We survey sewers for towns. We need a wheeled crawler that drives along a main and launches a small camera on a push rod into the house connections, run by a crew from a van at the manhole.

1. Sixty a year. This is a premium product: a breakdown underground costs us more than a better part.
2. It works in round mains of 600 to 1,200 mm bore, on wet concrete, over joint steps and gravel of up to 50 mm. It pulls 250 N of cable drag and drives at 12 m/min.
3. It goes in through a 600 mm manhole, hung by its tail, and must get round the turn into the main. It weighs 70 kg at most.
4. Connections lie anywhere over the crown, down to 100 degrees on either side, and leave the main at 45 to 90 degrees.
5. The camera goes 40 m into connections of 150 mm bore, at 4 m/min, pushed or pulled with 250 N. The rod is 10 mm across and comes from our reel, which feeds the camera 24 V DC. If power fails, the crew pull it back by hand with no more than 200 N.
6. The camera sees straight ahead and square onto the whole wall. Our locators find it from the street at 512 Hz.
7. The operator sees the connection, and sees the camera enter it.
8. The tether supplies 110 V DC and 300 W.
9. IP68 in 5 m of water, 0 to 40 °C. The operator must know of a leak before water reaches the electronics.
10. The crew can raise the launching gear for larger mains on site, without opening any sealed space.
11. The maker is a general machine shop. Its mills have three axes, and sixty a year pay for no moulds or casting patterns.

## Design

**What the pipe asks of the tractor**

The pull comes first. 250 N on wet concrete, at a friction of about 0.45, needs some 555 N on the wheels, or 57 kg. The limit is 70 kg, so I aim at 60 kg and put the weight low. The tractor should be heavy, and whatever hangs in front of it light.

Tyres of 260 x 85 mm on 4 inch rims leave 93 mm under the belly, which clears gravel and joint steps. With the wheels' middles 330 mm apart, the machine is 416 mm wide. It is 370 mm high with the camera's guide pointing ahead. The diagonal of that section is 557 mm, so with its launcher straight it passes a 600 mm manhole lengthwise.

I steer by driving the two sides at different speeds, which needs no steering joints to seal. The wheelbase then has to be short. Better grip makes turning harder: at 0.5 friction, turning on the spot scrubs with 0.5 x 589 N x 0.162 m = 48 N m. That takes 145 N a side, or 19 N m at the wheels. A 450 mm wheelbase would ask 26 N m. I choose 324 mm.

Four motors of 42 mm, one to a wheel, would lie two abreast: 84 mm in a room 76 mm wide. So each side has one 42 mm gearmotor, 148 mm long, lying lengthwise. A 2:1 bevel pair turns the drive across, and seven gears of module 1.5 with 36 teeth join the two axles: six steps of 54 mm make the wheelbase. The motor's 11 N m becomes 22, and I count on 20 after losses. Both sides together pull 40 / 0.13 = 308 N. At 18.3 rpm it drives 15 m/min.

The bevel drive is its own frame. A bridge ties the two motor mounts together and carries the pinions' noses and the middle of the centre shaft. It is meshed at the bench and raised into the body in one piece; then the centre shaft is pushed through from the side.

Each stub axle is 20 mm stainless steel in two 6004 bearings. If two wheels carry everything, one takes 300 N, 95 mm outside the outer bearing. With side scrub that bends the axle with 48 N m, or 61 MPa. Even a notch factor of 2.5 makes that 153, where stainless 303 bears about 240 in fatigue.

The body is milled from brass. It holds about a litre of metal, 8.5 kg, where aluminium would give under 3 kg, and I would have to add the rest elsewhere. Solid steel extensions of about 4 kg each fill the space between body and wheels and put 16 kg at axle height.

**One rod through every joint**

The launcher has to roll about an axis along the main, tilt, and feed the rod. If the feed sat in the turning head, its motor and encoder would need at least four more slip ring ways, and the eight of a 60 mm bore ring are already taken by the tilt motor and a camera. So the feed stays in a fixed drum and the rod runs through a hollow sleeve on the roll axis. The housings of drum and head are aluminium, since they hang ahead of the front axle. The centre of mass then lies 100 mm behind that axle, and the lifting eye stands over it.

*Feed.* Two hardened, toothed rollers are hollowed to the rod, and two sprung rollers press it on them. The disc springs give 122 N/mm x 5 mm = 610 N, which the groove's flanks wedge up to about 1,250 N. 300 N of push at 17.6 mm radius is 5.3 N m. Through a 16:1 worm at about 0.52 efficiency it takes 0.63 of the motor's 0.72 N m. A single-start worm would lock and trap the camera in a power cut. Two starts give a lead angle of 9.5 degrees, which can be driven backwards; I estimate 170 N at the reel. The roller bay is open to the water, with a drain and a rinse slot, while motor and worm stay dry behind seals.

*Roll.* 2.2 N m through 69:17 teeth gives 8.9 N m, rated 8.4. The worst load is the camera carried to the wall of a 1,200 mm main: 0.9 kg x 9.81 x 0.58 m = 5.1 N m, and about 1 more for the rod. Beyond the wall, rod and camera lie in the connection. A pin in a groove stops the roll 120 degrees each way.

*Tilt.* Here a single-start worm is right, because it holds the funnel without power. The 0.8 N m motor and 32 teeth would give 25.6 N m, of which the worm's friction leaves about 10. The main load is bending the rod. A 6 mm glass fibre core would be 3.2 times as stiff as one of 4.5 mm, so I take 4.5 mm. I estimate 8.3 N m to raise the docked camera to 45 degrees.

*Fold.* To get from the manhole into the main, the launcher hinges up 45 degrees on two shoulder screws. The crew fold it by hand before lowering, so I gave it no motor. A spring plunger latches it at either end, and has a ring for a lanyard, by which they free it at the turn. The tether's plug swings up 72 degrees.

The drum stands on two plain 25 mm plates, a 50 mm plate with a channel for the rod, and an adapter, all held by four long screws. No gas or wires pass through them: a screened cable runs outside. That lets the crew change the height without opening a hull.

**The small camera**

The camera is 60 mm across. Fork and head turn by two 13 mm gearmotors through 4:1 gears. Rotation is endless, over a capsule slip ring. The pan takes the lens from 22 degrees on one side, through straight ahead, to well past square on the other, so with rotation it sees the whole wall. Knocks would strip such small gears, so the last gear of each sits on a tolerance ring that slips at 1.0 N m (rotation) or 1.4 N m (pan). A polyurethane guide with a 24 mm ball steers the camera into bends and yields when it catches. The rod's core is potted 26 mm deep: 1,500 N over its surface is 4 MPa.

**Making, sealing, wiring**

At sixty a year nearly everything is milled or turned from solid. Inside corners therefore follow the cutter, and the few slanted faces are cut on an angle plate. Gaskets are cut by laser from sheet. Worm sets and bevel gears come finished from a gear maker; motors, bearings, tyres and connectors are bought.

The three hulls hold nitrogen at 0.7 bar, each with a sensor for pressure and temperature, so a leak shows as lost gas first. Shaft seals have two opposed lips, against water and against gas; the small camera's pan turns on O-rings. A converter makes 24 V from the tether. Driving takes 2 x 3.8 A, or 182 W. Launching takes up to 4.5 A, or 108 W.

Assembly goes axles, idlers, bevel frame, electronics, plates, then the drum and head as one unit, then wheels and camera. For service, the feed roller shafts draw out sideways, and the rollers lift out through the top once the saddle is off.

**Against the brief**

- Pull: the drive gives 308 N. Grip on wet concrete is to be tested. Speed is met, 15 m/min.
- 50 mm steps: the belly clears them. Climbing a square one is missed: its edge meets the tyre 52 degrees from the bottom, and 0.45 friction takes off 24.2. The front axle's 407 N so need 407 x tan 27.8° = 215 N of push, where the rear wheels give 0.45 x 182 = 82 N, without cable drag. Larger wheels and more weight at the rear have to be worked out.
- Mains of 600 to 1,200 mm: met for size. With the present funnel the roll drive has 8.4 N m for a load of 6.1, but the drag of its 65 and 50 mm seals has still to be worked out. Carrying the camera across to the connection is to be tested at 600 mm and missed at 1,200 mm. There 0.56 m of rod stand free, and a core of 0.8 N m² sags by 8.8 x 0.56³ / (3 x 0.8) = 0.6 m. The funnel has spare threads for a longer one, which is still to be designed. The 1,200 mm main can't do without it, and the roll and tilt drives have to be worked out again for its weight and reach.
- Manhole: the section is met with the launcher straight, 557 mm, or 591 mm with two more plates. Folded, the machine stands about 700 mm high and has to be guided through aslant. That, hanging by the tail and the turn are to be tested. The way out is missed: there the launcher can only be folded by a hand at the manhole's foot. So the fold needs a self-locking motor in place of the latch, worked from the desk: the machine then passes the manhole straight and nobody stands under it, at a cost in mass and seals still to be worked out. It must also uncouple by hand, or a power cut would leave the machine locked straight in the main. The tether's plug, on which it hangs, is a type rated to lift 100 kg, as a plain one states no load.
- Mass: estimated at 60 kg, under 70.
- Aim: met to 120 degrees on either side. The funnel tilts far enough for 45 degree connections, but the motor's margin, an estimated 8.3 of 10 N m, is to be tested. Square ones are doubtful: the funnel stops at 45 degrees and the guide must do the rest. To be tested; if it can't, the funnel has to turn further.
- Camera drive: 4.9 m/min is met, and the motor gives 300 N at the feed rollers. For 250 N they must grip the wet rod at 250 / 1,250 = 0.2, to be tested; if it slips, the springs must press harder. What the rod's bend in a raised funnel takes off is to be tested. A pushed rod snakes and rubs in the 150 mm bore, so the push left at 40 m has to be worked out before that reach is tested. The 200 N hand pull is to be tested.
- Camera's view: square onto the whole wall is met, by pan and rotation. Looking straight ahead turns the guide sideways, which by estimate takes a bore of 145 mm. In 150 mm that is a thin margin, to be tested; in smaller pipes the guide bends or has to come off.
- Operator's view: cameras sit above the drum and under the funnel. Whether they show the small camera entering, with the funnel raised, is to be tested, and so is the range of the 512 Hz transmitter.
- Supply: met at rated loads, if driving and launching take turns.
- IP68: seals are rated 1 bar; to be tested under water, and for heat at 40 °C. Leak warning: met at 5 m. Filled to 0.5 bar, the gas would fall to 1.5 x 273 / 293 = 1.4 bar absolute at 0 °C, and water deeper than about 4 m presses harder than that. So the hulls are filled to 0.7 bar at 20 °C, which leaves 1.7 x 273 / 293 = 1.58 bar against 1.5 at 5 m. On other days the crew fill by a table, from 0.58 bar at 0 °C to 0.82 bar at 40 °C. The controller allows for the gas's temperature and warns when 0.04 bar is lost, half of that margin. The relief valves of tractor and drum open at 0.9 bar, above the 0.82 bar of hulls at 40 °C and below the seals' 1 bar. If the motors warm the gas past 54 °C, some blows off and shows as a loss too, and the crew refill before the next job. The small camera has no such valve. It would reach 1 bar at 72 °C, and whether it stays cooler is to be tested.
- Raising on site: met for two more plates. One takes screws 25 mm longer, cut down from 150 mm. Two would pull the fitted link cable taut, so the crew's kit also holds one 50 mm longer, and screws of 170 mm, cut down from 180 mm.
- Cost: not costed.
- Breakdowns: the life of gears, bearings and seals isn't worked out yet, and needs your hours of use a year.

Two more weak spots remain. The 13 mm gearmotors are rated high at 0.35 N m, and the pan's ring slips no sooner: their maker has to confirm the figure. Under the feed's peak pull, the raised rod bends to about R101, where its core allows about R100. Both are estimates, so that bend is to be tested on the rod itself.

The model that follows still lacks the fold's motor and the longer funnel. Both hold up its release, and so does the climb over 50 mm steps.

design.py (build123d, millimetres) builds the pieces and their assembly, and ends with product, the parts list, where each made piece names the folder of its shop programs. Its other words: bodies: what moves as one, the first standing still; joins: how the copies of a body hold; joints: a tree, each at 0 in the pose drawn; stops: copies that meet at the end of a range; couples: gears, screws, belts and cables; rolls: how it runs on the floor; springs: their two ends; cables: drawn only; order: each copy with the way it comes from, and how far; show: about six seconds of the product at work; along: threaded on before the wire is fixed; bends: pressed aside as the other moves; yearly: how many are made in a year; spec: the ratings, loads, sizes and flows of such a product; drives: what moves each axis; tools: tool points with their payload; harnesses: wires and cables with their ends, holds and runs, cut to length. Part 1 of 5:

FILE: design.py
"""Sewer tractor on air tyres, with a lateral launcher and its pan-and-rotate satellite camera."""
import math
from collections import namedtuple

from build123d import *


X, Y, Z = Vector(1, 0, 0), Vector(0, 1, 0), Vector(0, 0, 1)  # left, backward, up
AXES = {"x": X, "y": Y, "z": Z}
ADD, CUT, KEEP = Mode.ADD, Mode.SUBTRACT, Mode.INTERSECT
GASKET, GASKET_GAP = 0.5, 0.4  # flat gaskets, free and squeezed
HULL_GASKET, HULL_GAP = 1, 0.8  # the three that meet at the launcher's belly
PRESS, SEAT = 0.04, 0.02  # interference of bushes and pins; of bearing rings and dowels
BOND = 0.03  # play of a seat that is bonded

# ---- Wheels
TYRE_D, TYRE_W, TYRE_WALL = 260, 85, 6
TREAD_DEPTH, TREAD_GROOVE, TREAD_COUNT, TREAD_CROWN = 3, 2.6, 38, 52
SIDEWALL_RINGS, SHOULDER_RIB = [(69, 35.3), (85, 42.2), (98, 41.7)], [(101, 40), (110, 36), (110.5, 38.4), (101.5, 41.8)]  # radius, and distance from the middle
BEAD_D, RIM_W, RIM_FLANGE_D, RIM_WALL = 100, 55, 120, 4  # 4 inch two-part rim
TRACK, WHEELBASE = 330, 324
VALVE_R, VALVE_OFFSET, VALVE_ANGLES = 38, 11, (40, 20, 60, 130)
WEIGHT_D, HUB_D, WEIGHT_X, WEIGHT_STEP = 90, 85, 50, 85
HUB_PILOT, RIM_PILOT, RIM_BORE = 68, 14, 9

# ---- Tractor; stations from the middle of the front axle
BODY_HALF, BODY_TOP, BODY_BOTTOM, BODY_FRONT = 45, 42, -29, -40
BODY_TAIL, BODY_WALL, CEILING = 504, 7, 31
SOLE, LID, RELIEF_Z = 7, 5, 33
GEAR_ROOM, BAY, BAY_FLOOR, LID_FRONT = (-33, 357), (365, 490), -22, 332
MIDDLE = WHEELBASE / 2
TRAIN_MODULE, TRAIN_TEETH, TRAIN_X, TRAIN_FACE = 1.5, 36, 27, 10
TRAIN_PITCH = TRAIN_MODULE * TRAIN_TEETH
PIN_D, JOURNAL_D, PIN_END, IDLER_WASHER = 10, 16, BODY_HALF - 0.5, 1.6
PIN_STATIONS = [k * TRAIN_PITCH for k in range(1, 6)]
IDLER_STATIONS, CENTRE_HUB_X, CENTRE_D, CENTRE_END = [y for y in PIN_STATIONS if y != MIDDLE], 13, 12, BODY_HALF - 0.05
BEVEL_TEETH, BEVEL_FACE, MOTOR_X, MOTOR_FACE, MOUNT_FACE = (20, 40), 10, 2.5, MIDDLE - 45, MIDDLE - 32
BRIDGE_HALF, BRIDGE_FACE, BRIDGE_Z, BRIDGE_GAP, BRIDGE_DOWELS = CENTRE_HUB_X - 1, MIDDLE - 20, (-28.5, 25), 18, [(0, -21.5), (0, 21.5)]
PINION_BEARING, NEEDLE_BEARING = (17, 26, 5), (10, 14, 10)  # 6803 and HK1010
AXLE_D, AXLE_SEAT_D, AXLE_START, AXLE_END = 20, 17, 24.5, TRACK / 2 - RIM_WALL
AXLE_BEARINGS, AXLE_SEAL, SPIGOT_D = (40.1, 64), 76.5, 50  # bearings 6004, seal 20 x 35 x 7
GEAR_KEY_X, WHEEL_KEY_X, AXLE_FLANGE = 33.5, 108, 4.5
TRACTOR_BOARD, TRACTOR_BOARD_Y, BOARD_POST = (68, 96), 415, 20
TAIL_Z, PLUG_Y, PLUG_END = 22, BODY_TAIL + 52, BODY_TAIL + 112
PLUG_Z = TAIL_Z + 5  # the hinge lies above the tether's lead, which so keeps its length as it bends
DECK_SOCKET, DECK_VALVE = (-6, 285), (20, 285)

# ---- Height plates and adapter
PLATE_H, PLATE_COUNT, GUIDE_H, ADAPTER_H = 25, 2, 50, 26  # each plate more or less takes riser screws 25 longer or shorter
RISER_HALF, RISER_FRONT, RISER_WAIST, RISER_REAR = 42, -24, 58, 112
RISER_TOP, RISER_SIDE = BODY_TOP + PLATE_COUNT * PLATE_H + GUIDE_H, BODY_HALF + 2
TAB_Y, TAB_T, TAB_H, RINSE_PORT = (0, 16), 5, 6, (77, 13)
SEAM_HEIGHTS, SEAM_W, SEAM_DEPTH, SEAM_DIP = (17, 35), 1, 0.3, 4
RISER_DOWELS, RISER_RIBS, CHANNEL_HALF, CHANNEL_FLOOR, CHANNEL_RAMP = [(-22, 14), (22, 64)], (-4, 100), 9, 6, 12
EYE_SEAT, CLIP_SEAT, CLIP_REACH, LINK_D = (0, 100, 15), (85, 19), 10, 7  # the eye stands over the centre of mass

# ---- Launcher; heights from the roll axis
DRUM_D, DRUM_Z = 115, 250
RING_FRONT, DRUM_FRONT, DRUM_REAR, DRUM_TOP, SPLIT = -295, -281, -90, 46, -30
RECESS_X, RECESS_Y, RECESS_Z = 27.5, -220, -11
FOLD_Y, FOLD_Z, YOKE_REAR, YOKE_HALF = -35, 35, -46, 48
YOKE_FRONT, YOKE_TAIL = DRUM_REAR + HULL_GAP, -28.5
FOLD_ANGLE, LATCH_X, LATCH_LENGTH, LATCH_STROKE, LATCH_R, LATCH_ANGLE = 45, -RISER_HALF - 0.5, 20, 5, 58, 64
LATCH_HOLES = [(FOLD_Y + LATCH_R * math.sin(math.radians(angle)), FOLD_Z - LATCH_R * math.cos(math.radians(angle))) for angle in (LATCH_ANGLE, LATCH_ANGLE - FOLD_ANGLE)]  # straight, folded
POST_X, POST_REAR, POST_TOP = -28, RISER_FRONT - 2.5, 20  # the yoke's post, for the latch arm
YOKE_SOCKET, PORT_Y = (-70, 19), -68
ROOM_D, ROOM_END, RING_REAR = 90, -229, -255
ROLL_TEETH, ROLL_MOTOR_ANGLE, ROLL_GEAR_Y = (17, 69), 8, -244  # module 1
ROLL_WALL, ROLL_FLANGE, ROLL_MOTOR_FACE, ROLL_NEEDLES, ROLL_SHAFT_END = -226, -204, -198.5, (ROOM_END, -215.8), -205.7
ROLL_MOTOR = tuple(sum(ROLL_TEETH) / 2 * f(math.radians(ROLL_MOTOR_ANGLE)) for f in (math.cos, math.sin))
ROLL_BEARINGS, HEAD_CABLE, ROLL_ANGLE, ROLL_STOP_R = (-281, -265), (-14.5, -20), 120, 44
ROD_WAY, ROD_WAY_RISE = (0, -272.5, 12.5), 20
TUBE_D, TUBE_CAP_D, TUBE_CAP = 28, 33, (-86, -30)
TUBE_SEAT, TUBE_RINGS = 26, (ROLL_WALL + 2.7, TUBE_CAP[0] + 4.7)
ROD_D, ROD_TUBE, ROD_TUBE_BORE, ROD_BELL_D = 10, (-124, YOKE_REAR + 0.5), 14, 22
ROLLER_Y, ROLLER_Z, PRESSER_Z, ROLLER_BAY, BAY_BOTTOM = (-191, -147), 20, -13, (-214, -124.5), -24
ROLLER_MODULE, ROLLER_TEETH, ROLLER_D, ROLLER_FACE, UNDERCUT, GRIP_R = 1.5, 24, 38, 13, (3.4, 8), 17.6  # the undercut's half width, and its floor from the rod's axis
ROLLER_SEAT, WHEEL_SEAT, SEAL_LAND, FEED_BEARING, PRESSER_BEARING = (11, 4.3), (15, 6.2), 12, (8, 22, 7), (6, 13, 5)  # diameter and flat; 608 and 686
CAP_D, CAP_SEAT, CAP_TOP, CAP_RING, FAR_BEARING_X, KEEPER_T = 28, -36, -47, -42, 16.2, 3
CARRIER_Y, CARRIER_TRAVEL, DRAIN_Z, DRAIN_FACE = sum(ROLLER_Y) / 2, (-4, 2.5), BAY_BOTTOM + 4, -50
SPRING_DISCS, SPRING_LENGTH, SPRING_SEAT = 23, 18, 50
WORM_MODULE, WORM_D, WHEEL_TEETH, WHEEL_FACE = 1.25, 15, 32, 12
WORM_PITCH, FEED_STARTS, WHEEL_D, WHEEL_THROAT = math.pi * WORM_MODULE, 2, 43.2, 12
WORM_DISTANCE = (WORM_D + WORM_MODULE * WHEEL_TEETH) / 2
FEED_X, FEED_Z, FEED_MOTOR_FACE, FEED_BEARING_Y = -27, ROLLER_Z - WORM_DISTANCE, -123, -211.5
CRADLE_PLATE, CRADLE_SPINE, DRAIN_GAP, WORM_PLAY = 7, 10, 12.6, 0.2  # the motor's plate, the spine under the worm, its gap for the drain, and the worm's end play
THRUST_W, THRUST_SEATS, DRUM_RELIEF = 4.5, (FEED_BEARING_Y + 7 - WORM_PLAY, FEED_MOTOR_FACE - 1.5), (-105, 0)
LAUNCHER_BOARD, LAUNCHER_BOARD_Y, LAUNCHER_BOARD_Z = (56, 96), -174, SPLIT - 3
LAMP_CABLE = (9, -101)

# ---- Upper camera and lamp unit
SADDLE_FRONT, SADDLE_REAR, SADDLE_TOP, SADDLE_SIDE = -219, -92, 52, 44
LAMP_HALF, LAMP_BOTTOM, LAMP_TOP, BEZEL_FRONT, LAMP_FRONT, LAMP_REAR = 55, 66, 119, -157, -143, -78
LAMPS, UPPER_EYE = [(39, 105), (39, 81.5), (-39, 88)], (6, 91)
WINDOW_D, WINDOW_T = 22, 2
GUARD_X, GUARD_Y, GUARD_Z, GUARD_T, GUARD_ENDS = 66, (-150, -14), (98, 120), 4, ((40, 14), (18, 55))
STRUT_T, STRUT_W, STRUT_FOOT_Y, STRUT_TOP_Y, STRUT_Z, STRUT_LEAN = 4, 38, -186, -150, (28, 47, 116), 24

# ---- Roll head and funnel
COLLAR_FRONT, COLLAR_REAR, SLOT_FLOOR, NECK_REAR = -333, -297, -303, -306
NECK_HALF, NECK_BOTTOM, NECK_TOP = 21, -52, 19
TILT_Y, TILT_Z = COLLAR_FRONT, -8
TILT_WORM_Z = TILT_Z - WORM_DISTANCE
BOX_REAR, MOTOR_PLATE = -362, 3
BOX_FLANGE, FLANGE_TOP = BOX_REAR - 5, 4
TILT_MOTOR_FACE = BOX_REAR + GASKET_GAP
NECK_FRONT = TILT_MOTOR_FACE + MOTOR_PLATE + GASKET_GAP
POD_Y, POD_Z, POD_RISE, POD_D, POD_LENGTH = -421, -28, 5, 40, 67
POD_SPIGOT, GUIDE_ROLLERS, EAR_X, NECK_SHOULDER = 13, [(-308.1, 14.5), (-306, 40)], (8, 13), 6
EAR_SEAT, TILT_PUSH = (4, 12), 30  # the ears' 45 degree seat: its start before the upper roller, and its run; how far the rod pushes the satellite out at full tilt
NECK_BROW = NECK_REAR + NECK_SHOULDER - NECK_TOP
CHEEK_IN, CHEEK_OUT, LUG_SCREW = 22, 30, (-463, -8)
FUNNEL_HALF, FUNNEL_BORE, FUNNEL_SLOPE, FUNNEL_LIP = 37, 64, 6, (-484, 4)

# ---- Satellite camera; stations from its pan axis
CAMERA_D, CAMERA_Y, CAMERA_Z, CAMERA_TURN, CAMERA_PAN = 60, -478, 34, 18, 46
HEAD_D, HEAD_HALF, FORK_GAP, ARM_TOP, ARM_TIP, FORK_REAR = 58, 16, 16.5, 24.5, -17, 50
SHELL_FRONT, NOSE_REAR, CAMERA_TAIL, SPINDLE_BEARING, SPINDLE_GEAR_Y = 62, 74, 111, (55.5, 65.5), 68
SPINDLE_D, SPINDLE_END, CLUTCH_D, CLUTCH_W, INDEX_R, TURN_MOTOR_FACE = 20, 73.7, 19, 2, 8.2, NOSE_REAR + 3
ROD_PLUG, COUPLING_END, NECK_SPIGOT, NECK_LENGTH, NECK_BEND, TAIL_VALVE = (-14, 16), -18, 4, 32, 200, (0, -15)  # from the camera's tail
NUT_THREAD_END, NUT_END, NUT_BORE, NUT_RIM = 9, 33, 14, (22, 3)  # the coupling's nut, from the camera's tail; its rim's diameter and width
RETAINER_D, PLATE_DOWEL_D, PLATE_DOWELS, PINION_SHIFT, PINION_BUSH = 52, 2.5, [(-20, 0), (11, -17)], 0.3, (5, 6, 2)
FINE_MODULE, FINE_TEETH, FINE_FACE, PAN_GEAR_Z = 0.5, (13, 46, 52), 3, 21.2
TRUNNION_D, PAN_BEARING, PAN_BEARING_Z, RING_LEAD, RING_LEAD_ANGLE = 8, (8, 12, 2.5), PAN_GEAR_Z - 2.7, 0.65, 20  # MR128; the cone that leads the O-rings in
PAN_IDLER = (0, FINE_MODULE * (FINE_TEETH[1] + FINE_TEETH[2]) / 2)
PAN_MOTOR_ANGLE, PAN_REACH = 78, FINE_MODULE * ((FINE_TEETH[0] + FINE_TEETH[1]) / 2 + PINION_SHIFT)
PAN_MOTOR = (PAN_REACH * math.cos(math.radians(PAN_MOTOR_ANGLE)), PAN_IDLER[1] + PAN_REACH * math.sin(math.radians(PAN_MOTOR_ANGLE)))
TURN_MOTOR_Z = FINE_MODULE * ((FINE_TEETH[0] + FINE_TEETH[2]) / 2 + PINION_SHIFT)
ARM_POCKETS, ARM_CORD, ARM_GROOVE, ARM_LAND = (27.6, 24.8, 14), 1, (1.5, 0.75), 0.7  # gear, idler, motor; the O-ring, its groove, and the land between
CAMERA_POSTS, CAMERA_BOARD_Y, CAMERA_BOARD_D = [(-18, 10), (18, 10), (0, -21)], 81, 52
LENS_FLAT, LED_ANGLE, LED_FLAT, LED_SEAT, FOOT_ANGLE, FOOT_FLAT = 25, 58, 26, 21.4, -105, 27.3
PAN_SWING = 126.7  # each way from the guide's foot ahead, until the foot meets the fork
FOOT_CLOCK, GUIDE_LEAN, GUIDE_LENGTH, BALL_NECK, BALL_D = 55, 48, 74, 37, 24
GUIDE_D, GUIDE_SOCKETS, GUIDE_SEAT = (8.6, 6.6), (9.5, 11.5), -0.5  # of butt and stem; depths in the foot and in the ball; the spot face under the butt

# ---- Frames of the sub-assemblies
HERE = Location()
TRACTOR = Pos(0, 0, TYRE_D / 2)
SIDES = [HERE, Pos(0, WHEELBASE) * Rot(Z=180)]  # the right drive is the left one turned end for end
AXLES = [side * Pos(0, y) for side in SIDES for y in (0, WHEELBASE)]
LAUNCHER = Pos(0, 0, DRUM_Z)
POD = Pos(0, POD_Y, POD_Z) * Rot(X=90 - POD_RISE)
CAMERA = LAUNCHER * Pos(0, CAMERA_Y, CAMERA_Z)
FORK = CAMERA * Rot(Y=CAMERA_TURN)
HEAD = FORK * Rot(Z=CAMERA_PAN)
ARMS = [HERE, Rot(Y=180)]
LENS_SEAT = Pos(0, 0, LENS_FLAT) * Rot(Z=45)
LED_WAYS = [Rot(Z=side * LED_ANGLE) * Rot(X=90) for side in (1, -1)]
FOOT = Rot(Z=FOOT_ANGLE) * Rot(X=90) * Pos(0, 0, FOOT_FLAT) * Rot(Z=FOOT_CLOCK)
GUIDE = Pos(-1, 0, 10) * Rot(Y=GUIDE_LEAN)

# ---- Gearmotors: case, gearbox length, can, length, pilot, pilot height, shaft, shaft length, flat, bolt circle, thread, holes
Motor = namedtuple("Motor", "d gear can length pilot rise shaft reach flat circle m holes")
DRIVE_MOTOR = Motor(42, 68, 35, 148, 28, 2, 12, 19, 5, 35, 4, 4)
FEED_MOTOR = Motor(32, 20, 31, 72, 19, 1.5, 6, 18, 2.5, 26, 3, 4)
ROLL_GEARMOTOR = Motor(22, 43, 21.5, 90, 10, 1.5, 6, 17, 2.5, 16, 2, 4)
TILT_MOTOR = Motor(22, 22, 21.5, 52, 10, 1.5, 6, 17, 2.5, 16, 2, 4)
CAMERA_MOTOR = Motor(13, 13, 12, 32, 5, 0.8, 3, 9, 1.3, 9.5, 1.6, 2)


def bolt_circle(d, count, start=45, centre=(0, 0)):
    turns = [math.radians(start + 360 * k / count) for k in range(count)]
    return [(centre[0] + d / 2 * math.cos(t), centre[1] + d / 2 * math.sin(t)) for t in turns]


def motor_holes(motor, centre=(0, 0)):
    return bolt_circle(motor.circle, motor.holes, 45 if motor.holes == 4 else 0, centre)


# ---- Screws: standard, thread, length, thickness under the head, the way the head looks, seats
Screws = namedtuple("Screws", "kind m length grip way seats")
CAP, SUNK, BUTTON = "ISO4762", "ISO10642", "ISO7380"
PITCH = {1.6: 0.35, 2: 0.4, 2.5: 0.45, 3: 0.5, 4: 0.7, 5: 0.8, 6: 1, 8: 1.25, 12: 1.5, 16: 1, 20: 1.5}
CLEARANCE = {1.6: 1.8, 2: 2.4, 2.5: 2.9, 3: 3.4, 4: 4.5, 5: 5.5, 6: 6.6, 8: 9}
CAP_HEAD = {1.6: (3, 1.5), 2: (3.8, 1.5), 2.5: (4.5, 2), 3: (5.5, 2.5), 4: (7, 3), 5: (8.5, 4), 6: (10, 5), 8: (13, 6)}
COUNTERBORE = {1.6: 3.3, 2: 4.2, 2.5: 5, 3: 6, 4: 7.6, 5: 9.5, 6: 11, 8: 14}
SOLE_TOP, LID_BOTTOM, WALL_MID = BODY_BOTTOM - GASKET_GAP, BODY_TOP + GASKET_GAP, BODY_HALF - BODY_WALL / 2
SOLE_SCREWS = Screws(CAP, 4, 10, 3.2, -Z, [(s * (BODY_HALF - 3), y, BODY_BOTTOM - 3.2) for s in (1, -1) for y in (-29, 34, 77, 120, 162, 204, 247, 290, 356, 423, 490)])
LID_SCREWS = Screws(CAP, 4, 10, 2.9, Z, [(s * WALL_MID, y, BODY_TOP + 2.9) for s in (1, -1) for y in (339, 391, 443, 495)])
FLANGE_SCREWS = Screws(CAP, 3, 8, AXLE_FLANGE, X, [(BODY_HALF + AXLE_FLANGE, y, z) for y, z in bolt_circle(58, 6, 0)])
RIM_SCREWS = Screws(CAP, 6, 20, 2 * RIM_WALL, Z, [(x, y, RIM_WALL) for x, y in bolt_circle(56, 4)])
RIM_JOINT_SCREWS = Screws(CAP, 5, 12, RIM_WALL, Z, [(x, y, RIM_WALL) for x, y in bolt_circle(78, 3, 60)])  # keep the halves together when the wheel is off its hub
IDLER_SCREWS = Screws(CAP, 6, 12, BODY_HALF + IDLER_WASHER - PIN_END, X, [(BODY_HALF + IDLER_WASHER, y, 0) for y in IDLER_STATIONS])
AXLE_SCREW = Screws(CAP, 8, 25, 2 * RIM_WALL + 3, X, [(AXLE_END + 2 * RIM_WALL + 3, 0, 0)])
DRIVE_MOTOR_SCREWS = Screws(CAP, 4, 16, 9, Y, [(x, MOTOR_FACE + 9, z) for x, z in motor_holes(DRIVE_MOTOR, (MOTOR_X, 0))])
MOUNT_SCREWS = Screws(CAP, 5, 16, 6, Z, [(MOTOR_X + s * 17.5, (MOTOR_FACE + MOUNT_FACE) / 2, CEILING + 6) for s in (1, -1)])
BRIDGE_SCREWS = Screws(CAP, 4, 20, MOUNT_FACE - MOTOR_FACE, -Y, [(s * 7.5, MOTOR_FACE, -24.5) for s in (1, -1)])
CENTRE_SCREW = Screws(CAP, 6, 10, BODY_HALF + IDLER_WASHER - CENTRE_END, X, [(BODY_HALF + IDLER_WASHER, MIDDLE, 0)])
EARTH_SCREW = Screws(CAP, 3, 6, 0.5, Z, [(-28, 478, BAY_FLOOR + 0.5)])
CONVERTER_SCREWS = Screws(CAP, 3, 8, 3, Z, [(s * 20, TRACTOR_BOARD_Y + t * 36, BAY_FLOOR + 3) for s in (1, -1) for t in (1, -1)])
TRACTOR_BOARD_HOLES = [(s * 30, t * 41) for s in (1, -1) for t in (1, -1)]
TRACTOR_BOARD_SCREWS = Screws(CAP, 3, 6, 1.6, Z, [(x, TRACTOR_BOARD_Y + y, BAY_FLOOR + BOARD_POST + 1.6) for x, y in TRACTOR_BOARD_HOLES])
CLEVIS_SCREWS = Screws(CAP, 5, 16, 8, Y, [(s * 14.2, BODY_TAIL + 8, TAIL_Z + t * 9.5) for s in (1, -1) for t in (1, -1)])
RISER_SCREWS = Screws(CAP, 6, 120, 113.5, Z, [(s * 24, y, BODY_TOP + 113.5) for s in (1, -1) for y in RISER_RIBS])
CLIP_SCREW = Screws(CAP, 4, 8, 1.6, -X, [(-RISER_SIDE - 1.6, *CLIP_SEAT)])
BELLY_SCREWS = Screws(CAP, 4, 10, 4.4, -Z, [(x, y, SPLIT - 4.4) for x, y in [(44, -260), (44, -193), (44, -126), (-44, -260), (-44, -193), (-44, -143)]])
YOKE_SCREWS = Screws(CAP, 5, 45, 36, Y, [(x, DRUM_REAR + 36, z) for x, z in [(38, -21), (0, 38.5), (-11, 38.5)]])
LATCH_SCREWS = Screws(CAP, 8, 25, 6.5, -X, [(-YOKE_HALF - 6.5, -36, z) for z in (-18, 11)])
BELLY_TAIL_SCREWS = Screws(CAP, 5, 30, 22.5, Y, [(s * 20, DRUM_REAR + 22.5, -40) for s in (1, -1)])
RING_SCREWS = Screws(CAP, 4, 16, 9, -Y, [(x, DRUM_FRONT - 9, z) for x, z in [(47.5, -19), (-47.5, -19), (40, 32), (-40, 32), (0, 51), (24, -45), (-24, -45)]])
GREASE_ANGLE = 70
GREASE_WAY = X.rotate(Axis.Y, GREASE_ANGLE)
GREASE_SCREW = Screws(BUTTON, 4, 6, 0, GREASE_WAY, [tuple(GREASE_WAY * (DRUM_D / 2 - 2.5) + Y * (DRUM_FRONT - 5.5))])
SLIP_RING_SCREWS = Screws(CAP, 2.5, 16, 10, Y, [(x, RING_REAR + 10, z) for x, z in bolt_circle(84, 3, 90)])
ROLL_MOTOR_SCREWS = Screws(CAP, 2, 6, 3, -Y, [(x, ROLL_MOTOR_FACE - 3, z) for x, z in bolt_circle(ROLL_GEARMOTOR.circle, 4, 0, ROLL_MOTOR)])
ROLL_DRIVE_SCREWS = Screws(CAP, 2, 30, ROLL_FLANGE - ROOM_END, -Y, [(x, ROOM_END, z) for x, z in bolt_circle(18, 4, 45, ROLL_MOTOR)])
TUBE_ANGLE = 40
TUBE_WAY = X.rotate(Axis.Y, TUBE_ANGLE)
TUBE_SCREW = Screws(CAP, 2, 3, 0.8, TUBE_WAY, [tuple(Vector(ROLL_MOTOR[0], -196, ROLL_MOTOR[1]) + TUBE_WAY * (TUBE_D / 2 + 0.4))])  # bleeds the nitrogen
FEED_MOTOR_SCREWS = Screws(CAP, 3, 12, CRADLE_PLATE, -Y, [(x, FEED_MOTOR_FACE - CRADLE_PLATE, z) for x, z in motor_holes(FEED_MOTOR, (FEED_X, FEED_Z))])
KEEPER_SCREWS = Screws(SUNK, 3, 10, KEEPER_T, -X, [(CAP_TOP - KEEPER_T, CARRIER_Y + s * 4, ROLLER_Z) for s in (1, -1)])
TENSION_SCREW = Screws(CAP, 6, 40, SPRING_SEAT + SPRING_LENGTH - DRUM_TOP + CARRIER_TRAVEL[1], Z, [(0, CARRIER_Y, SPRING_SEAT + SPRING_LENGTH)])
CRADLE_SCREWS = Screws(SUNK, 3, 10, 4, -Z, [(-13, y, SPLIT) for y in (-200, -180, -142)])
LAUNCHER_BOARD_HOLES, LAUNCHER_BOARD_PEGS = [(-24.5, -43), (-24.5, 43), (3, -44)], [(-15.35, 43), (-10.65, 43), (3.5, 43)]
LAUNCHER_BOARD_SCREWS = Screws(CAP, 3, 8, 4.6, -Z, [(-x, LAUNCHER_BOARD_Y + y, LAUNCHER_BOARD_Z - 1.6) for x, y in LAUNCHER_BOARD_HOLES])
SADDLE_SCREWS = Screws(SUNK, 4, 12, SADDLE_TOP - DRUM_TOP, Z, [(x, y, SADDLE_TOP) for x in (-13, 18) for y in (-211, -178)])
SKIRT_SCREW = Screws(CAP, 4, 16, 9, X, [(RECESS_X + 9, -124, 37)])
STRUT_SCREWS = Screws(CAP, 5, 12, STRUT_T, X, [(SADDLE_SIDE + STRUT_T, STRUT_FOOT_Y + y, 36) for y in (8, STRUT_W - 8)])
LAMP_SCREWS = Screws(CAP, 4, 20, 14.5, -Z, [(x, y, LAMP_BOTTOM - 14.5) for x, y in [(-12, -132), (12, -132), (-12, -101)]])
BEZEL_SCREWS = Screws(CAP, 3, 16, 10.5, -Y, [(x, LAMP_FRONT - 10.5, z) for x, z in [(24, 114), (24, 71), (-30, 112), (-24, 71)]])
COLLAR_SCREWS = Screws(SUNK, 4, 12, COLLAR_REAR - SLOT_FLOOR, -Y, [(s * x, SLOT_FLOOR, z) for s in (1, -1) for x, z in [(32.6, -13), (32.6, 13), (22, 27)]])
NECK_SCREWS = Screws(CAP, 4, 70, 59.5, Y, [(s * 16, BOX_REAR + 59.5, z) for s in (1, -1) for z in (-29, -46)])
BOX_SCREWS = Screws(CAP, 4, 16, NECK_FRONT - BOX_FLANGE, -Y, [(s * 15, BOX_FLANGE, -1) for s in (1, -1)])  # with the tie screws, they stand round the gasket
TILT_PLATE_SCREWS = Screws(CAP, 3, 10, MOTOR_PLATE + GASKET_GAP, -Y, [(s * 14, TILT_MOTOR_FACE, 10) for s in (1, -1)])
TILT_MOTOR_SCREWS = Screws(CAP, 2, 6, MOTOR_PLATE, Y, [(x, TILT_MOTOR_FACE + MOTOR_PLATE, z) for x, z in motor_holes(TILT_MOTOR, (0, TILT_WORM_Z))])
NECK_PLUG = Screws(SUNK, 4, 8, 0, X, [(NECK_HALF, -351, TILT_WORM_Z)])  # set in thread sealant
POD_SCREWS = [Screws(SUNK, 3, 8, 4, X * s, [(s * POD_D / 2, 0, 8.5)]) for s in (1, -1)]
POD_WAY = X.rotate(Axis.Z, -55)
SPANNER_HOLE = POD_WAY * POD_D / 2 + Z * 46
PIVOT_SCREWS = [Screws(CAP, 5, 12, 2, X * s, [(s * CHEEK_OUT, TILT_Y, TILT_Z)]) for s in (1, -1)]
LUG_SCREWS = [Screws(CAP, 4, 8, 3.5, X * s, [(s * (CHEEK_IN + 3.5), *LUG_SCREW)]) for s in (1, -1)]
FUNNEL_SCREWS = [Screws(CAP, 4, 10, 3, X * s, [(s * (CHEEK_OUT + 3), y, z) for y, z in [(-381, 4), (-348, 13)]]) for s in (1, -1)]
SPARE_SCREWS = [Screws(BUTTON, 4, 4, 0, X * s, [(s * (FUNNEL_HALF - 2), -404, 25)]) for s in (1, -1)]  # take the longer funnels
# Plug screws keep grit out of spare threads: for a hood, to jack off the cheeks, for a skid and for a lanyard's eye
HOOD_PLUGS = [Screws(BUTTON, 3, 4, 0, X * s, [(s * 27, -390, 60)]) for s in (1, -1)]
JACK_PLUGS = [Screws(BUTTON, 3, 4, 0, X * s, [(s * CHEEK_OUT, -346, -14)]) for s in (1, -1)]
SKID_PLUG, LANYARD_PLUG = Screws(BUTTON, 3, 4, 0, -Z, [(0, -319, NECK_BOTTOM + 1.7)]), Screws(BUTTON, 3, 4, 0, X, [(RISER_HALF, 51, 22)])
# More of them: for a second strut on the saddle, a lamp bracket, a lens hood, and a wear strip on the yoke
SADDLE_PLUG, LAMP_PLUG = Screws(BUTTON, 3, 4, 0, X, [(SADDLE_SIDE, -213, 37)]), Screws(BUTTON, 3, 4, 0, -Z, [(42, -113, LAMP_BOTTOM)])
BEZEL_PLUG, YOKE_PLUGS = Screws(BUTTON, 3, 4, 0, -Y, [(27.5, BEZEL_FRONT, 93)]), Screws(BUTTON, 4, 6, 0, X, [(YOKE_HALF, y, -26.5) for y in (-83, -70)])
COVER_SCREWS = Screws(SUNK, 2, 6, 1.8, Z, [(s * x, y, ARM_TOP + 1.8) for s in (1, -1) for x, y in [(11.3, -13.8), (12, 13.2), (11, 46.8)]])
HEAD_LID_SCREWS = Screws(CAP, 2, 5, 1.8, -Z, [(x, y, 2.2 - HEAD_HALF) for x, y in bolt_circle(39.4, 6, 0)])
RETAINER_SCREWS = Screws(SUNK, 3, 10, 5, -Y, [(x, SPINDLE_BEARING[0] - 5, z) for x, z in bolt_circle(43, 6, 0)])
PAN_MOTOR_FACE = PAN_GEAR_Z + FINE_FACE - CAMERA_MOTOR.reach
PAN_MOTOR_SCREWS = Screws(CAP, 1.6, 6, 3.8, Z, [(x, y, PAN_MOTOR_FACE + 3.8) for x, y in motor_holes(CAMERA_MOTOR, PAN_MOTOR)])
TURN_MOTOR_SCREWS = Screws(CAP, 1.6, 6, TURN_MOTOR_FACE - NOSE_REAR, -Y, [(x, NOSE_REAR, z) for x, z in motor_holes(CAMERA_MOTOR, (0, TURN_MOTOR_Z))])
CAMERA_BOARD_SCREWS = Screws(CAP, 2, 12, CAMERA_BOARD_Y + 1.6 - NOSE_REAR, Y, [(x, CAMERA_BOARD_Y + 1.6, z) for x, z in CAMERA_POSTS])
FOOT_SCREWS = Screws(CAP, 2, 8, 4, Z, [(1, s * 7.6, 4) for s in (1, -1)])


# ======== Features. Points across an axis are (y, z) for "x", (x, z) for "y" and (x, y) for "z".
def spot(axis, centre, station):
    place = list(centre)
    place.insert("xyz".index(axis), station)
    return Vector(*place)


def across(axis, station):
    return {"x": Plane.YZ.offset(station), "y": Plane.XZ.offset(-station), "z": Plane.XY.offset(station)}[axis]


def facing(at, way, turn=0):
    """The place at a point with its z along way."""
    return Plane(at, x_dir=next(axis for axis in (X, Y, Z) if abs(axis.dot(way)) < 1e-9), z_dir=way).location * Rot(Z=turn)


def outline(points):
    """A closed polygon; a third number rounds that corner."""
    face = Face(Wire.make_polygon([p[:2] for p in points]))
    for u, v, r in (p for p in points if len(p) == 3):
        face = face.fillet_2d(r, [face.vertices().sort_by_distance((u, v, 0))[0]])
    return face


def both_sides(points):
    """A half outline and its mirror image."""
    return points + [(-p[0], *p[1:]) for p in reversed(points)]


def prism(axis, shape, start, end, mode=ADD, at=HERE):
    face = outline(shape) if isinstance(shape, list) else shape
    way = (at * Pos(AXES[axis])).position - at.position
    extrude(at * (across(axis, start) * face), end - start, dir=way, mode=mode)


def block(xs, ys, zs, mode=ADD, r=0, axis="z"):
    """A box; r rounds its edges along the axis."""
    spans = [sorted(xs), sorted(ys), sorted(zs)]
    start, end = spans.pop("xyz".index(axis))
    (u0, u1), (v0, v1) = spans
    prism(axis, [(u, v, r) if r else (u, v) for u, v in ((u0, v0), (u1, v0), (u1, v1), (u0, v1))], start, end, mode)


def slot(axis, centre, length, width, start, end, mode=CUT, turn=0):
    prism(axis, Pos(*centre) * obround(length, width, turn), start, end, mode)


def obround(length, width, turn):
    with BuildSketch(mode=Mode.PRIVATE) as shape:
        SlotOverall(length, width, rotation=turn)
    return shape.face()


def disc(axis, centre, d, start, end, mode=ADD):
    prism(axis, Pos(*centre) * Face(Wire.make_circle(d / 2)), start, end, mode)


def turned(points, axis="z", centre=(0, 0), mode=ADD, at=HERE):
    """A profile of (diameter, station) revolved."""
    place = at * facing(spot(axis, centre, 0), AXES[axis])
    revolve(place * (Plane.XZ * outline([(p[0] / 2, *p[1:]) for p in points])), Axis.Z.located(place), mode=mode)


def stepped(start, steps, axis="z", centre=(0, 0), mode=ADD, edge=0.4, at=HERE):
    """A shaft or a bore from start through steps of (diameter, to), with chamfered ends."""
    first, last = edge if isinstance(edge, tuple) else (edge, edge)
    flare, points, station = (2 if mode == CUT else -2), [], start
    for d, to in steps:
        points += [(d, station), (d, to)]
        station = to
    if first:
        points[:1] = [(steps[0][0] + flare * first, start), (steps[0][0], start + first)]
    if last:
        points[-1:] = [(steps[-1][0], station - last), (steps[-1][0] + flare * last, station)]
    turned([(0, start), *points, (0, station)], axis, centre, mode, at)


def holes(seats, way, profile, at=HERE):
    """One hole of (diameter, height above the seat) at each seat."""
    section = Plane.XZ * outline([(d / 2, h) for d, h in [(0, profile[0][1]), *profile] + ([(0, profile[-1][1])] if profile[-1][0] else [])])
    add([at * facing(seat, way) * Solid.revolve(section, 360, Axis.Z) for seat in seats], mode=CUT)


def drilled(seats, way, d, depth, at=HERE):
    holes(seats, way, [(d, 0), (d, -depth), (0, -depth - 0.3 * d)], at)


def reamed(seats, way, d, depth, at=HERE):
    """Blind dowel holes, with the pilot drill's end under them."""
    holes(seats, way, [(d - SEAT, 0), (d - SEAT, -depth), (d - 0.2, -depth), (d - 0.2, -depth - 1), (0, -depth - 1 - 0.3 * (d - 0.2))], at)


def tap_drill(m):
    return 6.8 if m == 8 else round(m - PITCH[m], 2)


def tapped(seats, way, m, depth, at=HERE):
    core, end = tap_drill(m), -depth - 2 * PITCH[m]
    holes(seats, way, [(m, 0), (m, -depth), (core, -depth), (core, end), (0, end - 0.3 * core)], at)


def thread_depth(screws):
    return screws.length - screws.grip + 1.6 * PITCH[screws.m]


def threads_for(screws, through=0, at=HERE):
    """The tapped holes of a set of screws: blind, or through a wall so thick."""
    seats = [Vector(seat) - screws.way * screws.grip for seat in screws.seats]
    if through:
        holes(seats, screws.way, [(screws.m, 0), (screws.m, -through)], at)
    else:
        tapped(seats, screws.way, screws.m, thread_depth(screws), at)


def holes_for(screws, sink=0, at=HERE, wide=0):
    """The clearance holes of a set of screws, countersunk, or counterbored up to sink above the seat."""
    d, head = CLEARANCE[screws.m], wide or (2.24 * screws.m if screws.kind == SUNK else COUNTERBORE[screws.m])
    if screws.kind == SUNK:
        top = [(head, sink)] * bool(sink) + [(size, size / 2 - 1.12 * screws.m) for size in (head, d)]
    else:
        top = [(head, sink), (head, 0), (d, 0)] if sink else [(d, 0)]
    holes(screws.seats, screws.way, [*top, (d, -screws.grip)], at)


def ring_groove(at, way, bore):
    """The groove in a face for an O-ring of 2 mm cord."""
    turned([(bore - 0.8, 0), (bore + 4.8, 0), (bore + 4.8, -1.55), (bore - 0.8, -1.55)], mode=CUT, at=facing(at, way))


def seal_lead_in(d, station, length):
    """A cone of 25 degrees at the rear end of a seal's land along y."""
    turned([(d, station - length), (d, station), (d - 2 * length * math.tan(math.radians(25)), station)], "y", mode=CUT)


def flatted(d, flat):
    """A circle with one flat, so far from the centre toward +x."""
    y = math.sqrt(d * d / 4 - flat * flat)
    return Face(Wire([Edge.make_three_point_arc((flat, y), (-d / 2, 0), (flat, -y)), Edge.make_line((flat, -y), (flat, y))]))


def shaft_seat(motor, play=BOND):
    return flatted(motor.shaft + play, motor.flat + play / 2)


def backlash(module):
    return 0.08 * module


def flank(module, teeth, thin, shift=0):
    """Radii and half angles of an involute tooth of 20 degrees, from root to tip."""
    pitch, pressure = module * teeth / 2, math.radians(20)
    base, root, tip = pitch * math.cos(pressure), pitch - (1.25 - shift) * module, pitch + (1 + shift) * module
    low = max(base, root)

    def half(r):
        lean = math.acos(min(base / r, 1))
        return ((math.pi / 2 + 2 * shift * math.tan(pressure)) * module - thin) / (2 * pitch) + math.tan(pressure) - pressure - math.tan(lean) + lean

    return [(r, half(r)) for r in ([root] if root < base else []) + [low, low + 0.45 * (tip - low), tip]]


def gear_face(module, teeth, shift=0):
    """A spur gear's outline, with a tooth on +x."""
    side, step, edges = flank(module, teeth, backlash(module), shift), math.tau / teeth, []

    def polar(r, angle):
        return Vector(r * math.cos(angle), r * math.sin(angle))

    for k in range(teeth):
        up, down = ([polar(r, k * step + s * half) for r, half in side] for s in (-1, 1))
        for points in (up, down):
            edges += [Edge.make_three_point_arc(*points[-3:])] + ([Edge.make_line(*points[:2])] if len(points) > 3 else [])
        edges += [Edge.make_three_point_arc(up[-1], polar(side[-1][0], k * step), down[-1]), Edge.make_line(down[0], polar(side[0][0], (k + 1) * step - side[0][1]))]
    return Face(Wire(edges))


def meshing(turn, teeth, toward, other):
    """The turn of a gear of other teeth that lies toward that bearing from a gear turned so."""
    return toward + 180 + 180 / other + (toward - turn) * teeth / other


# ======== Bought parts
def make_screw(screws):
    m, length = screws.m, screws.length
    tip = [(m, 0.12 * m - length), (0.76 * m, -length), (0, -length)]
    head, key = CAP_HEAD[m]
    with BuildPart() as screw:
        if screws.kind == CAP:
            top = m
            turned([(0, top), (head - 0.17 * m, top), (head, 0.9 * top), (head, 0), (m, 0), *tip])
        elif screws.kind == SUNK:
            top, key = 0, {2: 1.3, 3: 2, 4: 2.5, 5: 3}[m]
            turned([(0, 0), (2.24 * m, 0), (m, -0.62 * m), *tip])
        else:
            top, key = 0.55 * m, {3: 2, 4: 2.5}[m]
            turned([(0, top), (0.8 * m, top), (1.55 * m, 0.65 * top, 0.6 * m), (1.9 * m, 0.15 * top), (1.9 * m, 0), (m, 0), *tip])
        prism("z", bolt_circle(key / math.cos(math.pi / 6), 6, 0), top - (0.55 if screws.kind == CAP else 0.38) * m, top, CUT)
    return screw.part


def make_tolerance_ring():
    with BuildPart() as ring:
        turned([(CLUTCH_D - SEAT, 0), (SPINDLE_D + PRESS, 0), (SPINDLE_D + PRESS, CLUTCH_W), (CLUTCH_D - SEAT, CLUTCH_W)])
        block((-0.3, 0.3), (0, SPINDLE_D), (0, CLUTCH_W), CUT)
    return ring.part


def make_ring(bore, outside, width):
    with BuildPart() as ring:
        turned([(bore, 0), (outside, 0), (outside, width), (bore, width)])
    return ring.part


def make_bush(bore, outside, width):
    return make_ring(bore, outside + PRESS, width)


def make_inner_ring(bore, outside, width):
    return make_ring(bore, bore + 0.32 * (outside - bore), width)


def make_outer_ring(bore, outside, width):
    with BuildPart() as ring:
        stepped(0, [(outside, width)], edge=0.3)
        disc("z", (0, 0), bore + 0.32 * (outside - bore) + 0.4, 0, width, CUT)
    return ring.part


def make_lip_seal(bore, outside, width):
    """Two lips back to back, one against the water and one against the gas; each is drawn a tenth into the shaft."""
    high = outside - bore
    half = [(outside + 0.1, 1), (outside - 0.25 * high, 1), (outside - 0.25 * high, 0.6), (bore + 0.4 * high, 0.6), (bore + 0.3 * high, 0.95), (bore - 0.2, 0.88), (bore - 0.2, 0.76)]
    with BuildPart() as seal:
        turned([(d, z * width) for d, z in half] + [(bore + 0.2 * high, width / 2)] + [(d, (1 - z) * width) for d, z in reversed(half)])
    return seal.part


BONDED_SEAL = (5.7, 6.8, 9, 1)  # bore of the lip; bore, outside and thickness of the steel ring


def make_bonded_seal_lip():
    """As squeezed."""
    bore, web, _, thick = BONDED_SEAL
    with BuildPart() as lip:
        turned([(bore, 0.3), (bore + 0.3, -0.08), (bore + 0.6, -0.08), (web, 0), (web, thick), (bore + 0.6, thick + 0.08), (bore + 0.3, thick + 0.08), (bore, thick - 0.3)])
    return lip.part


def make_o_ring(bore, cord):
    with BuildPart() as ring:
        Torus((bore + cord) / 2, cord / 2)
    return ring.part


def make_circlip(groove, outside, thick):
    """DIN 471."""
    with BuildPart() as clip:
        with BuildSketch():
            Circle(outside / 2)
            with Locations((0, 0.3 * outside + 0.25 * groove)):
                RectangleRounded(0.45 * groove, 0.5 * (outside - groove) + 0.8, 0.6)
            Circle(groove / 2, mode=CUT)
            Rectangle(1.2, outside, align=(Align.CENTER, Align.MIN), mode=CUT)
        extrude(amount=thick)
    return clip.part


def make_key(width, length):
    """DIN 6885 A, lying along z, its underside on x = 0."""
    with BuildPart() as key:
        slot("x", (0, 0), length, width, 0, width, ADD, 90)
    return key.part


def make_dowel(d, length):
    with BuildPart() as pin:
        stepped(0, [(d, length)], edge=d / 10)
    return pin.part


def make_shoulder_screw(length, d=8, m=6, thread=11):
    with BuildPart() as screw:
        stepped(-length - thread, [(m, -length), (d - 0.03, 0), (CAP_HEAD[d][0], m - 0.5)], edge=0.6)
        prism("z", bolt_circle((m - 2) / math.cos(math.pi / 6), 6, 0), 2.2, m - 0.5, CUT)
    return screw.part


def make_latch_body():
    """An index plunger; its nose is z = 0, and its spring lies inside."""
    length = LATCH_LENGTH
    with BuildPart() as body:
        stepped(0, [(12, length)], edge=(0.6, 0))
        hexagon(14, length, length + 6)
        stepped(0, [(8, length), (4.05, length + 6)], mode=CUT, edge=0)
    return body.part


def make_latch_pin():
    length = LATCH_LENGTH
    with BuildPart() as pin:
        stepped(-LATCH_STROKE, [(7.96, length - LATCH_STROKE), (4, length + 6), (7, length + 13)])
        with Locations(Location((0, 0, length + 19), (90, 0, 0))):  # ring for the lanyard
            Torus(10, 1)
    return pin.part


def make_cable_clip():
    """Its screw stands on the origin, and the cable runs along y."""
    loop = (-CLIP_REACH, LINK_D / 2 + 1)
    with BuildPart() as clip:
        block((-CLIP_REACH, 5), (-5, 5), (0, CLIP_SCREW.grip))
        disc("y", loop, LINK_D + 1.8, -5, 5)
        disc("y", loop, LINK_D, -5, 5, CUT)
        disc("z", (0, 0), 4.3, 0, CLIP_SCREW.grip, CUT)
    return clip.part


def make_lamp_module():
    with BuildPart() as module:
        stepped(0, [(WINDOW_D, 1), (12, 2.4)], edge=(0, 0.5))
    return module.part


def make_glass(d):
    with BuildPart() as glass:
        disc("z", (0, 0), d, 0, WINDOW_T)
    return glass.part


def make_gearmotor(motor):
    with BuildPart() as case:
        stepped(-motor.length, [(motor.can - 1, -0.92 * motor.length), (motor.can, -motor.gear), (motor.d, 0), (motor.pilot, motor.rise)], edge=(0.5, 0.2))
        disc("z", (0, 0), motor.shaft + 0.06, -2 * motor.shaft, motor.rise, CUT)
        holes([(*c, 0) for c in motor_holes(motor)], Z, [(motor.m, 0), (motor.m, -2.2 * motor.m)])
    return case.part


def make_gearmotor_shaft(motor):
    with BuildPart() as shaft:
        stepped(-2 * motor.shaft, [(motor.shaft, motor.reach)], edge=(0, 0.3))
        block((motor.flat, motor.shaft), (-motor.shaft, motor.shaft), (motor.rise + 0.5, motor.reach), CUT)
    return shaft.part

def bevel_teeth(teeth, other, back, hub):
    """A straight bevel gear with its apex at the origin and its body toward +z, ending in a hub at back."""
    cone = math.atan2(teeth, other)
    length = TRAIN_MODULE * math.hypot(teeth, other) / 2
    virtual, toe = length * math.tan(cone), 1 - BEVEL_FACE / length

    def heel(rise, side=0):
        return Vector(length * math.sin(cone) + rise * math.cos(cone), side, length * math.cos(cone) - rise * math.sin(cone))

    side = flank(TRAIN_MODULE, 2 * virtual / TRAIN_MODULE, 1.5 * backlash(TRAIN_MODULE))
    half = [(-1.6 * TRAIN_MODULE, side[0][0] * math.sin(side[0][1]))] + [(r * math.cos(a) - virtual, r * math.sin(a)) for r, a in side[-3:]]
    section = [heel(*p) for p in half] + [heel(rise, -wide) for rise, wide in reversed(half)]
    root, rim = heel(-1.25 * TRAIN_MODULE), heel(-2.4 * TRAIN_MODULE) * 1.005
    small, large = root * (toe - 0.005), root * 1.005
    turned([(0, small.Z), (2 * small.X, small.Z), (2 * large.X, large.Z), (2 * rim.X, rim.Z), (hub, rim.Z), (hub, back), (0, back)])
    tooth = Solid.make_loft([Wire.make_polygon([p * f for p in section]) for f in (toe, 1)], ruled=True)
    add([Rot(Z=360 * k / teeth) * tooth for k in range(teeth)])


BEVEL_SCREWS = Screws(CAP, 4, 10, 5, Z, [(x, y, 5) for x, y in bolt_circle(36, 4)])


def make_bevel_pinion():
    """It runs between a ball bearing on its hub and a needle bearing on its nose; the gearmotor's shaft slides in, and brings only torque."""
    shoulder, end = MIDDLE - MOUNT_FACE, MIDDLE - MOTOR_FACE
    with BuildPart() as pinion:
        bevel_teeth(*BEVEL_TEETH, shoulder, 19.8)
        stepped(MIDDLE - BRIDGE_FACE - NEEDLE_BEARING[2], [(NEEDLE_BEARING[0] - SEAT, shoulder), (PINION_BEARING[0] + SEAT / 2, end - DRIVE_MOTOR.rise - 0.7)], edge=0.5)
        prism("z", shaft_seat(DRIVE_MOTOR, 0.08), end - DRIVE_MOTOR.reach - 0.4, end, CUT)
    return pinion.part


def make_centre_shaft():
    """It lies in both walls and in the bridge. A screw and washer at each end hold it, and keep its O-ring in."""
    with BuildPart() as shaft:
        stepped(-CENTRE_END, [(CENTRE_D - BOND, CENTRE_END)])
        for s in (1, -1):
            tapped([(0, 0, s * CENTRE_END)], Z * s, CENTRE_SCREW.m, thread_depth(CENTRE_SCREW))
    return shaft.part


def make_bevel_wheel():
    back = TRAIN_X - MOTOR_X
    with BuildPart() as wheel:
        bevel_teeth(*reversed(BEVEL_TEETH), back, 46)
        disc("z", (0, 0), 26, 0, back, CUT)
        holes([(x, y, back) for x, y, _ in BEVEL_SCREWS.seats], Z, [(4, 0), (4, -7)])
    return wheel.part


def worm_thread(middle, starts):
    """Cuts six pitches of a right-hand worm's grooves, one of which crosses +x at middle."""
    root, tip, slope, lead = WORM_D / 2 - 1.25 * WORM_MODULE, WORM_D / 2 + WORM_MODULE + 0.2, math.tan(math.radians(20)), starts * WORM_PITCH
    wide = [WORM_PITCH / 4 + 0.01 + (r - WORM_D / 2) * slope for r in (root, tip)]
    section = Plane.XZ * outline([(root, -wide[0]), (tip, -wide[1]), (tip, wide[1]), (root, wide[0])])
    one = Solid.sweep(section, Wire([Edge.make_helix(lead, lead, WORM_D / 2)]), is_frenet=True)
    for k in range(6):
        add(Pos(0, 0, middle - 3 * WORM_PITCH + k // starts * lead) * Rot(Z=360 * (k % starts) / starts) * one, mode=CUT)


def make_worm(start, middles, shoulder, end, starts=1):
    """A ground worm shaft along +z from the motor's face, with 18 of thread about each middle."""
    tip = WORM_D + 2 * WORM_MODULE
    with BuildPart() as worm:
        stepped(start, [step for z in middles for step in ((11, z - 9), (tip, z + 9))] + shoulder + [(5.98, end)], edge=0.3, at=Rot(Z=100))
        for z in middles:
            worm_thread(z, starts)
        prism("z", shaft_seat(FEED_MOTOR), 4, 18.5, CUT)
    return worm.part


def worm_wheel(starts, start, end, hub=20):
    """Throated teeth about z = 0, which wrap round the worm, on a hub from start to end."""
    r = WORM_MODULE * WHEEL_TEETH / 2
    twist = math.degrees(starts * WORM_MODULE / WORM_D / r)
    loft([Pos(0, 0, z) * Rot(Z=twist * z) * gear_face(WORM_MODULE * (1 + z * z / (2 * WHEEL_THROAT * r)), WHEEL_TEETH) for z in (-WHEEL_FACE / 2, 0, WHEEL_FACE / 2)])
    disc("z", (0, 0), WHEEL_D, start, end, KEEP)
    disc("z", (0, 0), hub, start, end)


def make_feed_worm_wheel():
    """Its hub lies between the walls of the worm room, where it stays when the shaft is drawn."""
    with BuildPart() as wheel:
        worm_wheel(FEED_STARTS, -7.8, 9.8, 27)
        prism("z", flatted(*WHEEL_SEAT), -8, 10, CUT)
        holes([(0, 0, -7.8)], -Z, [(WHEEL_SEAT[0] + 0.8, 0), (WHEEL_SEAT[0] - 2.8, -1.8)])  # lead-in
    return wheel.part


def make_tilt_worm_wheel():
    with BuildPart() as wheel:
        worm_wheel(1, -6.9, 6.9)
        stepped(-6.9, [(12, 6.9)], mode=CUT)
        keyway(ROLLER_KEYWAY, -7, 7)
    return wheel.part


def make_tyre():
    crown = TYRE_D / 2 - TREAD_CROWN

    def arc(r, angle):
        return (crown + r * math.cos(angle), r * math.sin(angle))

    def casing(inset, bead):
        shoulder, wall = arc(TREAD_CROWN - TREAD_DEPTH - inset, 0.88), (88, TYRE_W / 2 - inset)
        foot, toe = (RIM_FLANGE_D / 2 + 1, bead), (BEAD_D / 2, bead)
        edges = [Edge.make_three_point_arc(shoulder, arc(TREAD_CROWN - TREAD_DEPTH - inset, 0), (shoulder[0], -shoulder[1])), Edge.make_line(toe, (toe[0], -bead))]
        for s in (1, -1):
            a, b, c, d = ((r, s * z) for r, z in (shoulder, wall, foot, toe))
            edges += [Edge.make_three_point_arc(a, b, c), Edge.make_line(c, d)]
        return Plane.XZ * Face(Wire(edges))

    def diamond(row):
        """One block of the tread; the outermost rows are halves."""
        half, lean = 10.5, row * 10.5 / TREAD_CROWN
        r, z = arc(TREAD_CROWN - 0.7, lean)
        long, wide = math.pi * r / TREAD_COUNT - TREAD_GROOVE * 0.7, half - TREAD_GROOVE * 0.7
        corners = [(long, 0), (0, wide if row < 4 else 3), (-long, 0), (0, -wide if row > -4 else -3)]
        top = Plane((r, 0, z), x_dir=Y, z_dir=(math.cos(lean), 0, math.sin(lean)))
        return Solid.extrude(top * outline(corners), top.z_dir * -(TREAD_DEPTH + 1.5))

    rings = [[(r - 1.8, s * (z - 2.5)), (r + 1.8, s * (z - 2.5)), (r + 0.5, s * (z + 0.9)), (r - 0.5, s * (z + 0.9))][::s] for r, z in SIDEWALL_RINGS for s in (1, -1)]
    seam = [(TYRE_D / 2 - 5, -0.7), (TYRE_D / 2 - 0.2, -0.3), (TYRE_D / 2 - 0.2, 0.3), (TYRE_D / 2 - 5, 0.7)]  # of the mould
    ribs = [Solid.extrude(across("y", -2) * outline([(r, s * z) for r, z in SHOULDER_RIB]), Y * 4) for s in (1, -1)]
    with BuildPart() as tyre:
        revolve(casing(0, RIM_W / 2), Axis.Z)
        revolve(casing(TYRE_WALL, RIM_W / 2 - 9), Axis.Z, mode=CUT)
        revolve([Plane.XZ * outline(ring) for ring in [*rings, seam]], Axis.Z)
        add([Rot(Z=360 * (k + row % 2 / 2) / TREAD_COUNT) * diamond(row) for row in range(-4, 5) for k in range(TREAD_COUNT)]
            + [Rot(Z=180 * (k + 0.5) / TREAD_COUNT) * rib for rib in ribs for k in range(2 * TREAD_COUNT)], clean=False)
    return tyre.part


def make_inner_tube():
    with BuildPart() as tube:
        Torus(88, 32.5)
        disc("x", (0, VALVE_OFFSET), 8, VALVE_R - 3, 62)
        stepped(VALVE_OFFSET - 4.5, [(8.4, 18), (6.5, 20), (9, 30)], centre=(VALVE_R, 0), edge=1)
        Torus(88, 31, mode=CUT)
    return tube.part


def make_eye_bolt():
    """DIN 580 M8."""
    with BuildPart() as bolt:
        stepped(-11, [(8, 0), (20, 6)], edge=1)
        with Locations(Location((0, 0, 18), (0, 90, 0))):
            Torus(14, 4)
    return bolt.part


def hexagon(flats, start, end):
    prism("z", bolt_circle(flats / math.cos(math.pi / 6), 6, 0), start, end)


def make_gland():
    with BuildPart() as gland:
        stepped(-8, [(12, 5.5), (16.7, 22)], edge=(0, 2.3))
        hexagon(15, 0, 3.5)
        disc("z", (0, 0), 5.2, -8, 22, CUT)
    return gland.part


def make_tether_socket():
    with BuildPart() as socket:
        stepped(-30, [(7.9, -12), (20, 0), (26, 5), (36, 30)], edge=(0.5, 2))
        disc("z", (0, 0), 24, 14, 30, CUT)
        for centre in bolt_circle(12, 8):
            disc("z", centre, 1.6, 14, 22)
    return socket.part


def make_panel_socket(thread, flats, inside):
    """A round M12 socket screwed into a wall."""
    with BuildPart() as socket:
        stepped(-inside, [(thread, 13)])
        hexagon(flats, 0, 4)
        disc("z", (0, 0), 8.4, 6, 13, CUT)
    return socket.part


def make_rod_coupling():
    """A socket with a captive nut, which screws over the rod's plug. In a raised funnel the satellite docks with the nut's rim."""
    with BuildPart() as coupling:
        stepped(COUPLING_END, [(14, -4), (16, 0), (19, 2), (15, 2.5), (16, NUT_END - NUT_RIM[1]), (NUT_RIM[0], NUT_END)], edge=(0.4, 0.8))
        disc("z", (0, 0), 12, *ROD_PLUG, CUT)
        stepped(NUT_THREAD_END, [(NUT_BORE, NUT_END)], mode=CUT, edge=(0, 0.8))
    return coupling.part


def make_rod_plug():
    """Behind 8 mm of contacts, the rod's bared 4.5 mm glass fibre core is potted 26 deep in a tapered bore: 4 MPa at 1,500 N. It is slim enough to pass tube and rollers."""
    with BuildPart() as end:
        stepped(ROD_PLUG[0], [(12, ROD_PLUG[1]), (ROD_D + PRESS, ROD_PLUG[1] + NECK_SPIGOT)], edge=(1, 0.3))
    return end.part


def along_neck(length):
    """The place so far along the neck, which bends down toward the guide rollers."""
    bent = max(length - NECK_SPIGOT, 0)
    return Pos(0, CAMERA_TAIL + ROD_PLUG[1] + length - bent, -NECK_BEND) * Rot(X=-math.degrees(bent / NECK_BEND)) * Pos(0, 0, NECK_BEND)


def make_rod_neck():
    """A close-wound spring of 1 mm wire, on the plug's spigot and over the rod: it spreads the bend where the rod leaves the plug."""
    section = across("y", 0) * Face(Wire.make_circle(ROD_D / 2 + 0.7), [Wire.make_circle(ROD_D / 2)])
    coil = Solid.revolve(outline([(ROD_D / 2 + r, y) for r, y in ((0.5, 0.05), (1, 0.3), (1, 0.7), (0.5, 0.95))]), 360, Axis.Y)
    with BuildPart() as neck:
        extrude(along_neck(0) * section, NECK_SPIGOT, dir=Y)
        revolve(along_neck(NECK_SPIGOT) * section, Axis(along_neck(NECK_SPIGOT).position - Z * NECK_BEND, -X), math.degrees((NECK_LENGTH - NECK_SPIGOT) / NECK_BEND))
        add([along_neck(k) * coil for k in range(NECK_LENGTH)])
    return neck.part


LINK_TAIL = (28, 0, 22)  # where the cable leaves its plug


def make_link_plug():
    with BuildPart() as elbow:
        stepped(5, [(15, 16), (13.5, 29)], edge=(0.5, 1))
        stepped(0, [(11, 20), (9, LINK_TAIL[0])], "x", LINK_TAIL[1:], edge=(0, 0.8))
        disc("z", (0, 0), 12, 5, 13, CUT)
    return elbow.part


def make_fill_valve():
    with BuildPart() as valve:
        stepped(-7, [(8, 1), (7.7, 6), (10, 16)], edge=0.8)
        hexagon(12, 0, 3)
    return valve.part


def make_valve_insert(m):
    with BuildPart() as valve:
        stepped(-6, [(m, 0)], edge=0.5)
        prism("z", bolt_circle(m / 2 / math.cos(math.pi / 6), 6, 0), -3.5, 0, CUT)
    return valve.part


def make_fill_plug():
    with BuildPart() as plug:
        stepped(-5, [(6, 0), (11, 2)], edge=0.4)
        block((-6, 6), (-0.7, 0.7), (0.9, 2), CUT)
    return plug.part


def make_converter():
    with BuildPart() as brick:
        block((-25, 25), (-40, 40), (0, 3), r=3)
        block((-25, 25), (-31, 31), (3, 14), r=2)
        holes([(x, y - TRACTOR_BOARD_Y, 3) for x, y, _ in CONVERTER_SCREWS.seats], Z, [(3.4, 0), (3.4, -3)])
    return brick.part


def make_board_post():
    with BuildPart() as post:
        hexagon(5.5, 0, BOARD_POST)
        disc("z", (0, 0), 3, -5, 0)
        disc("z", (0, 0), 3, BOARD_POST - 7, BOARD_POST, CUT)
    return post.part
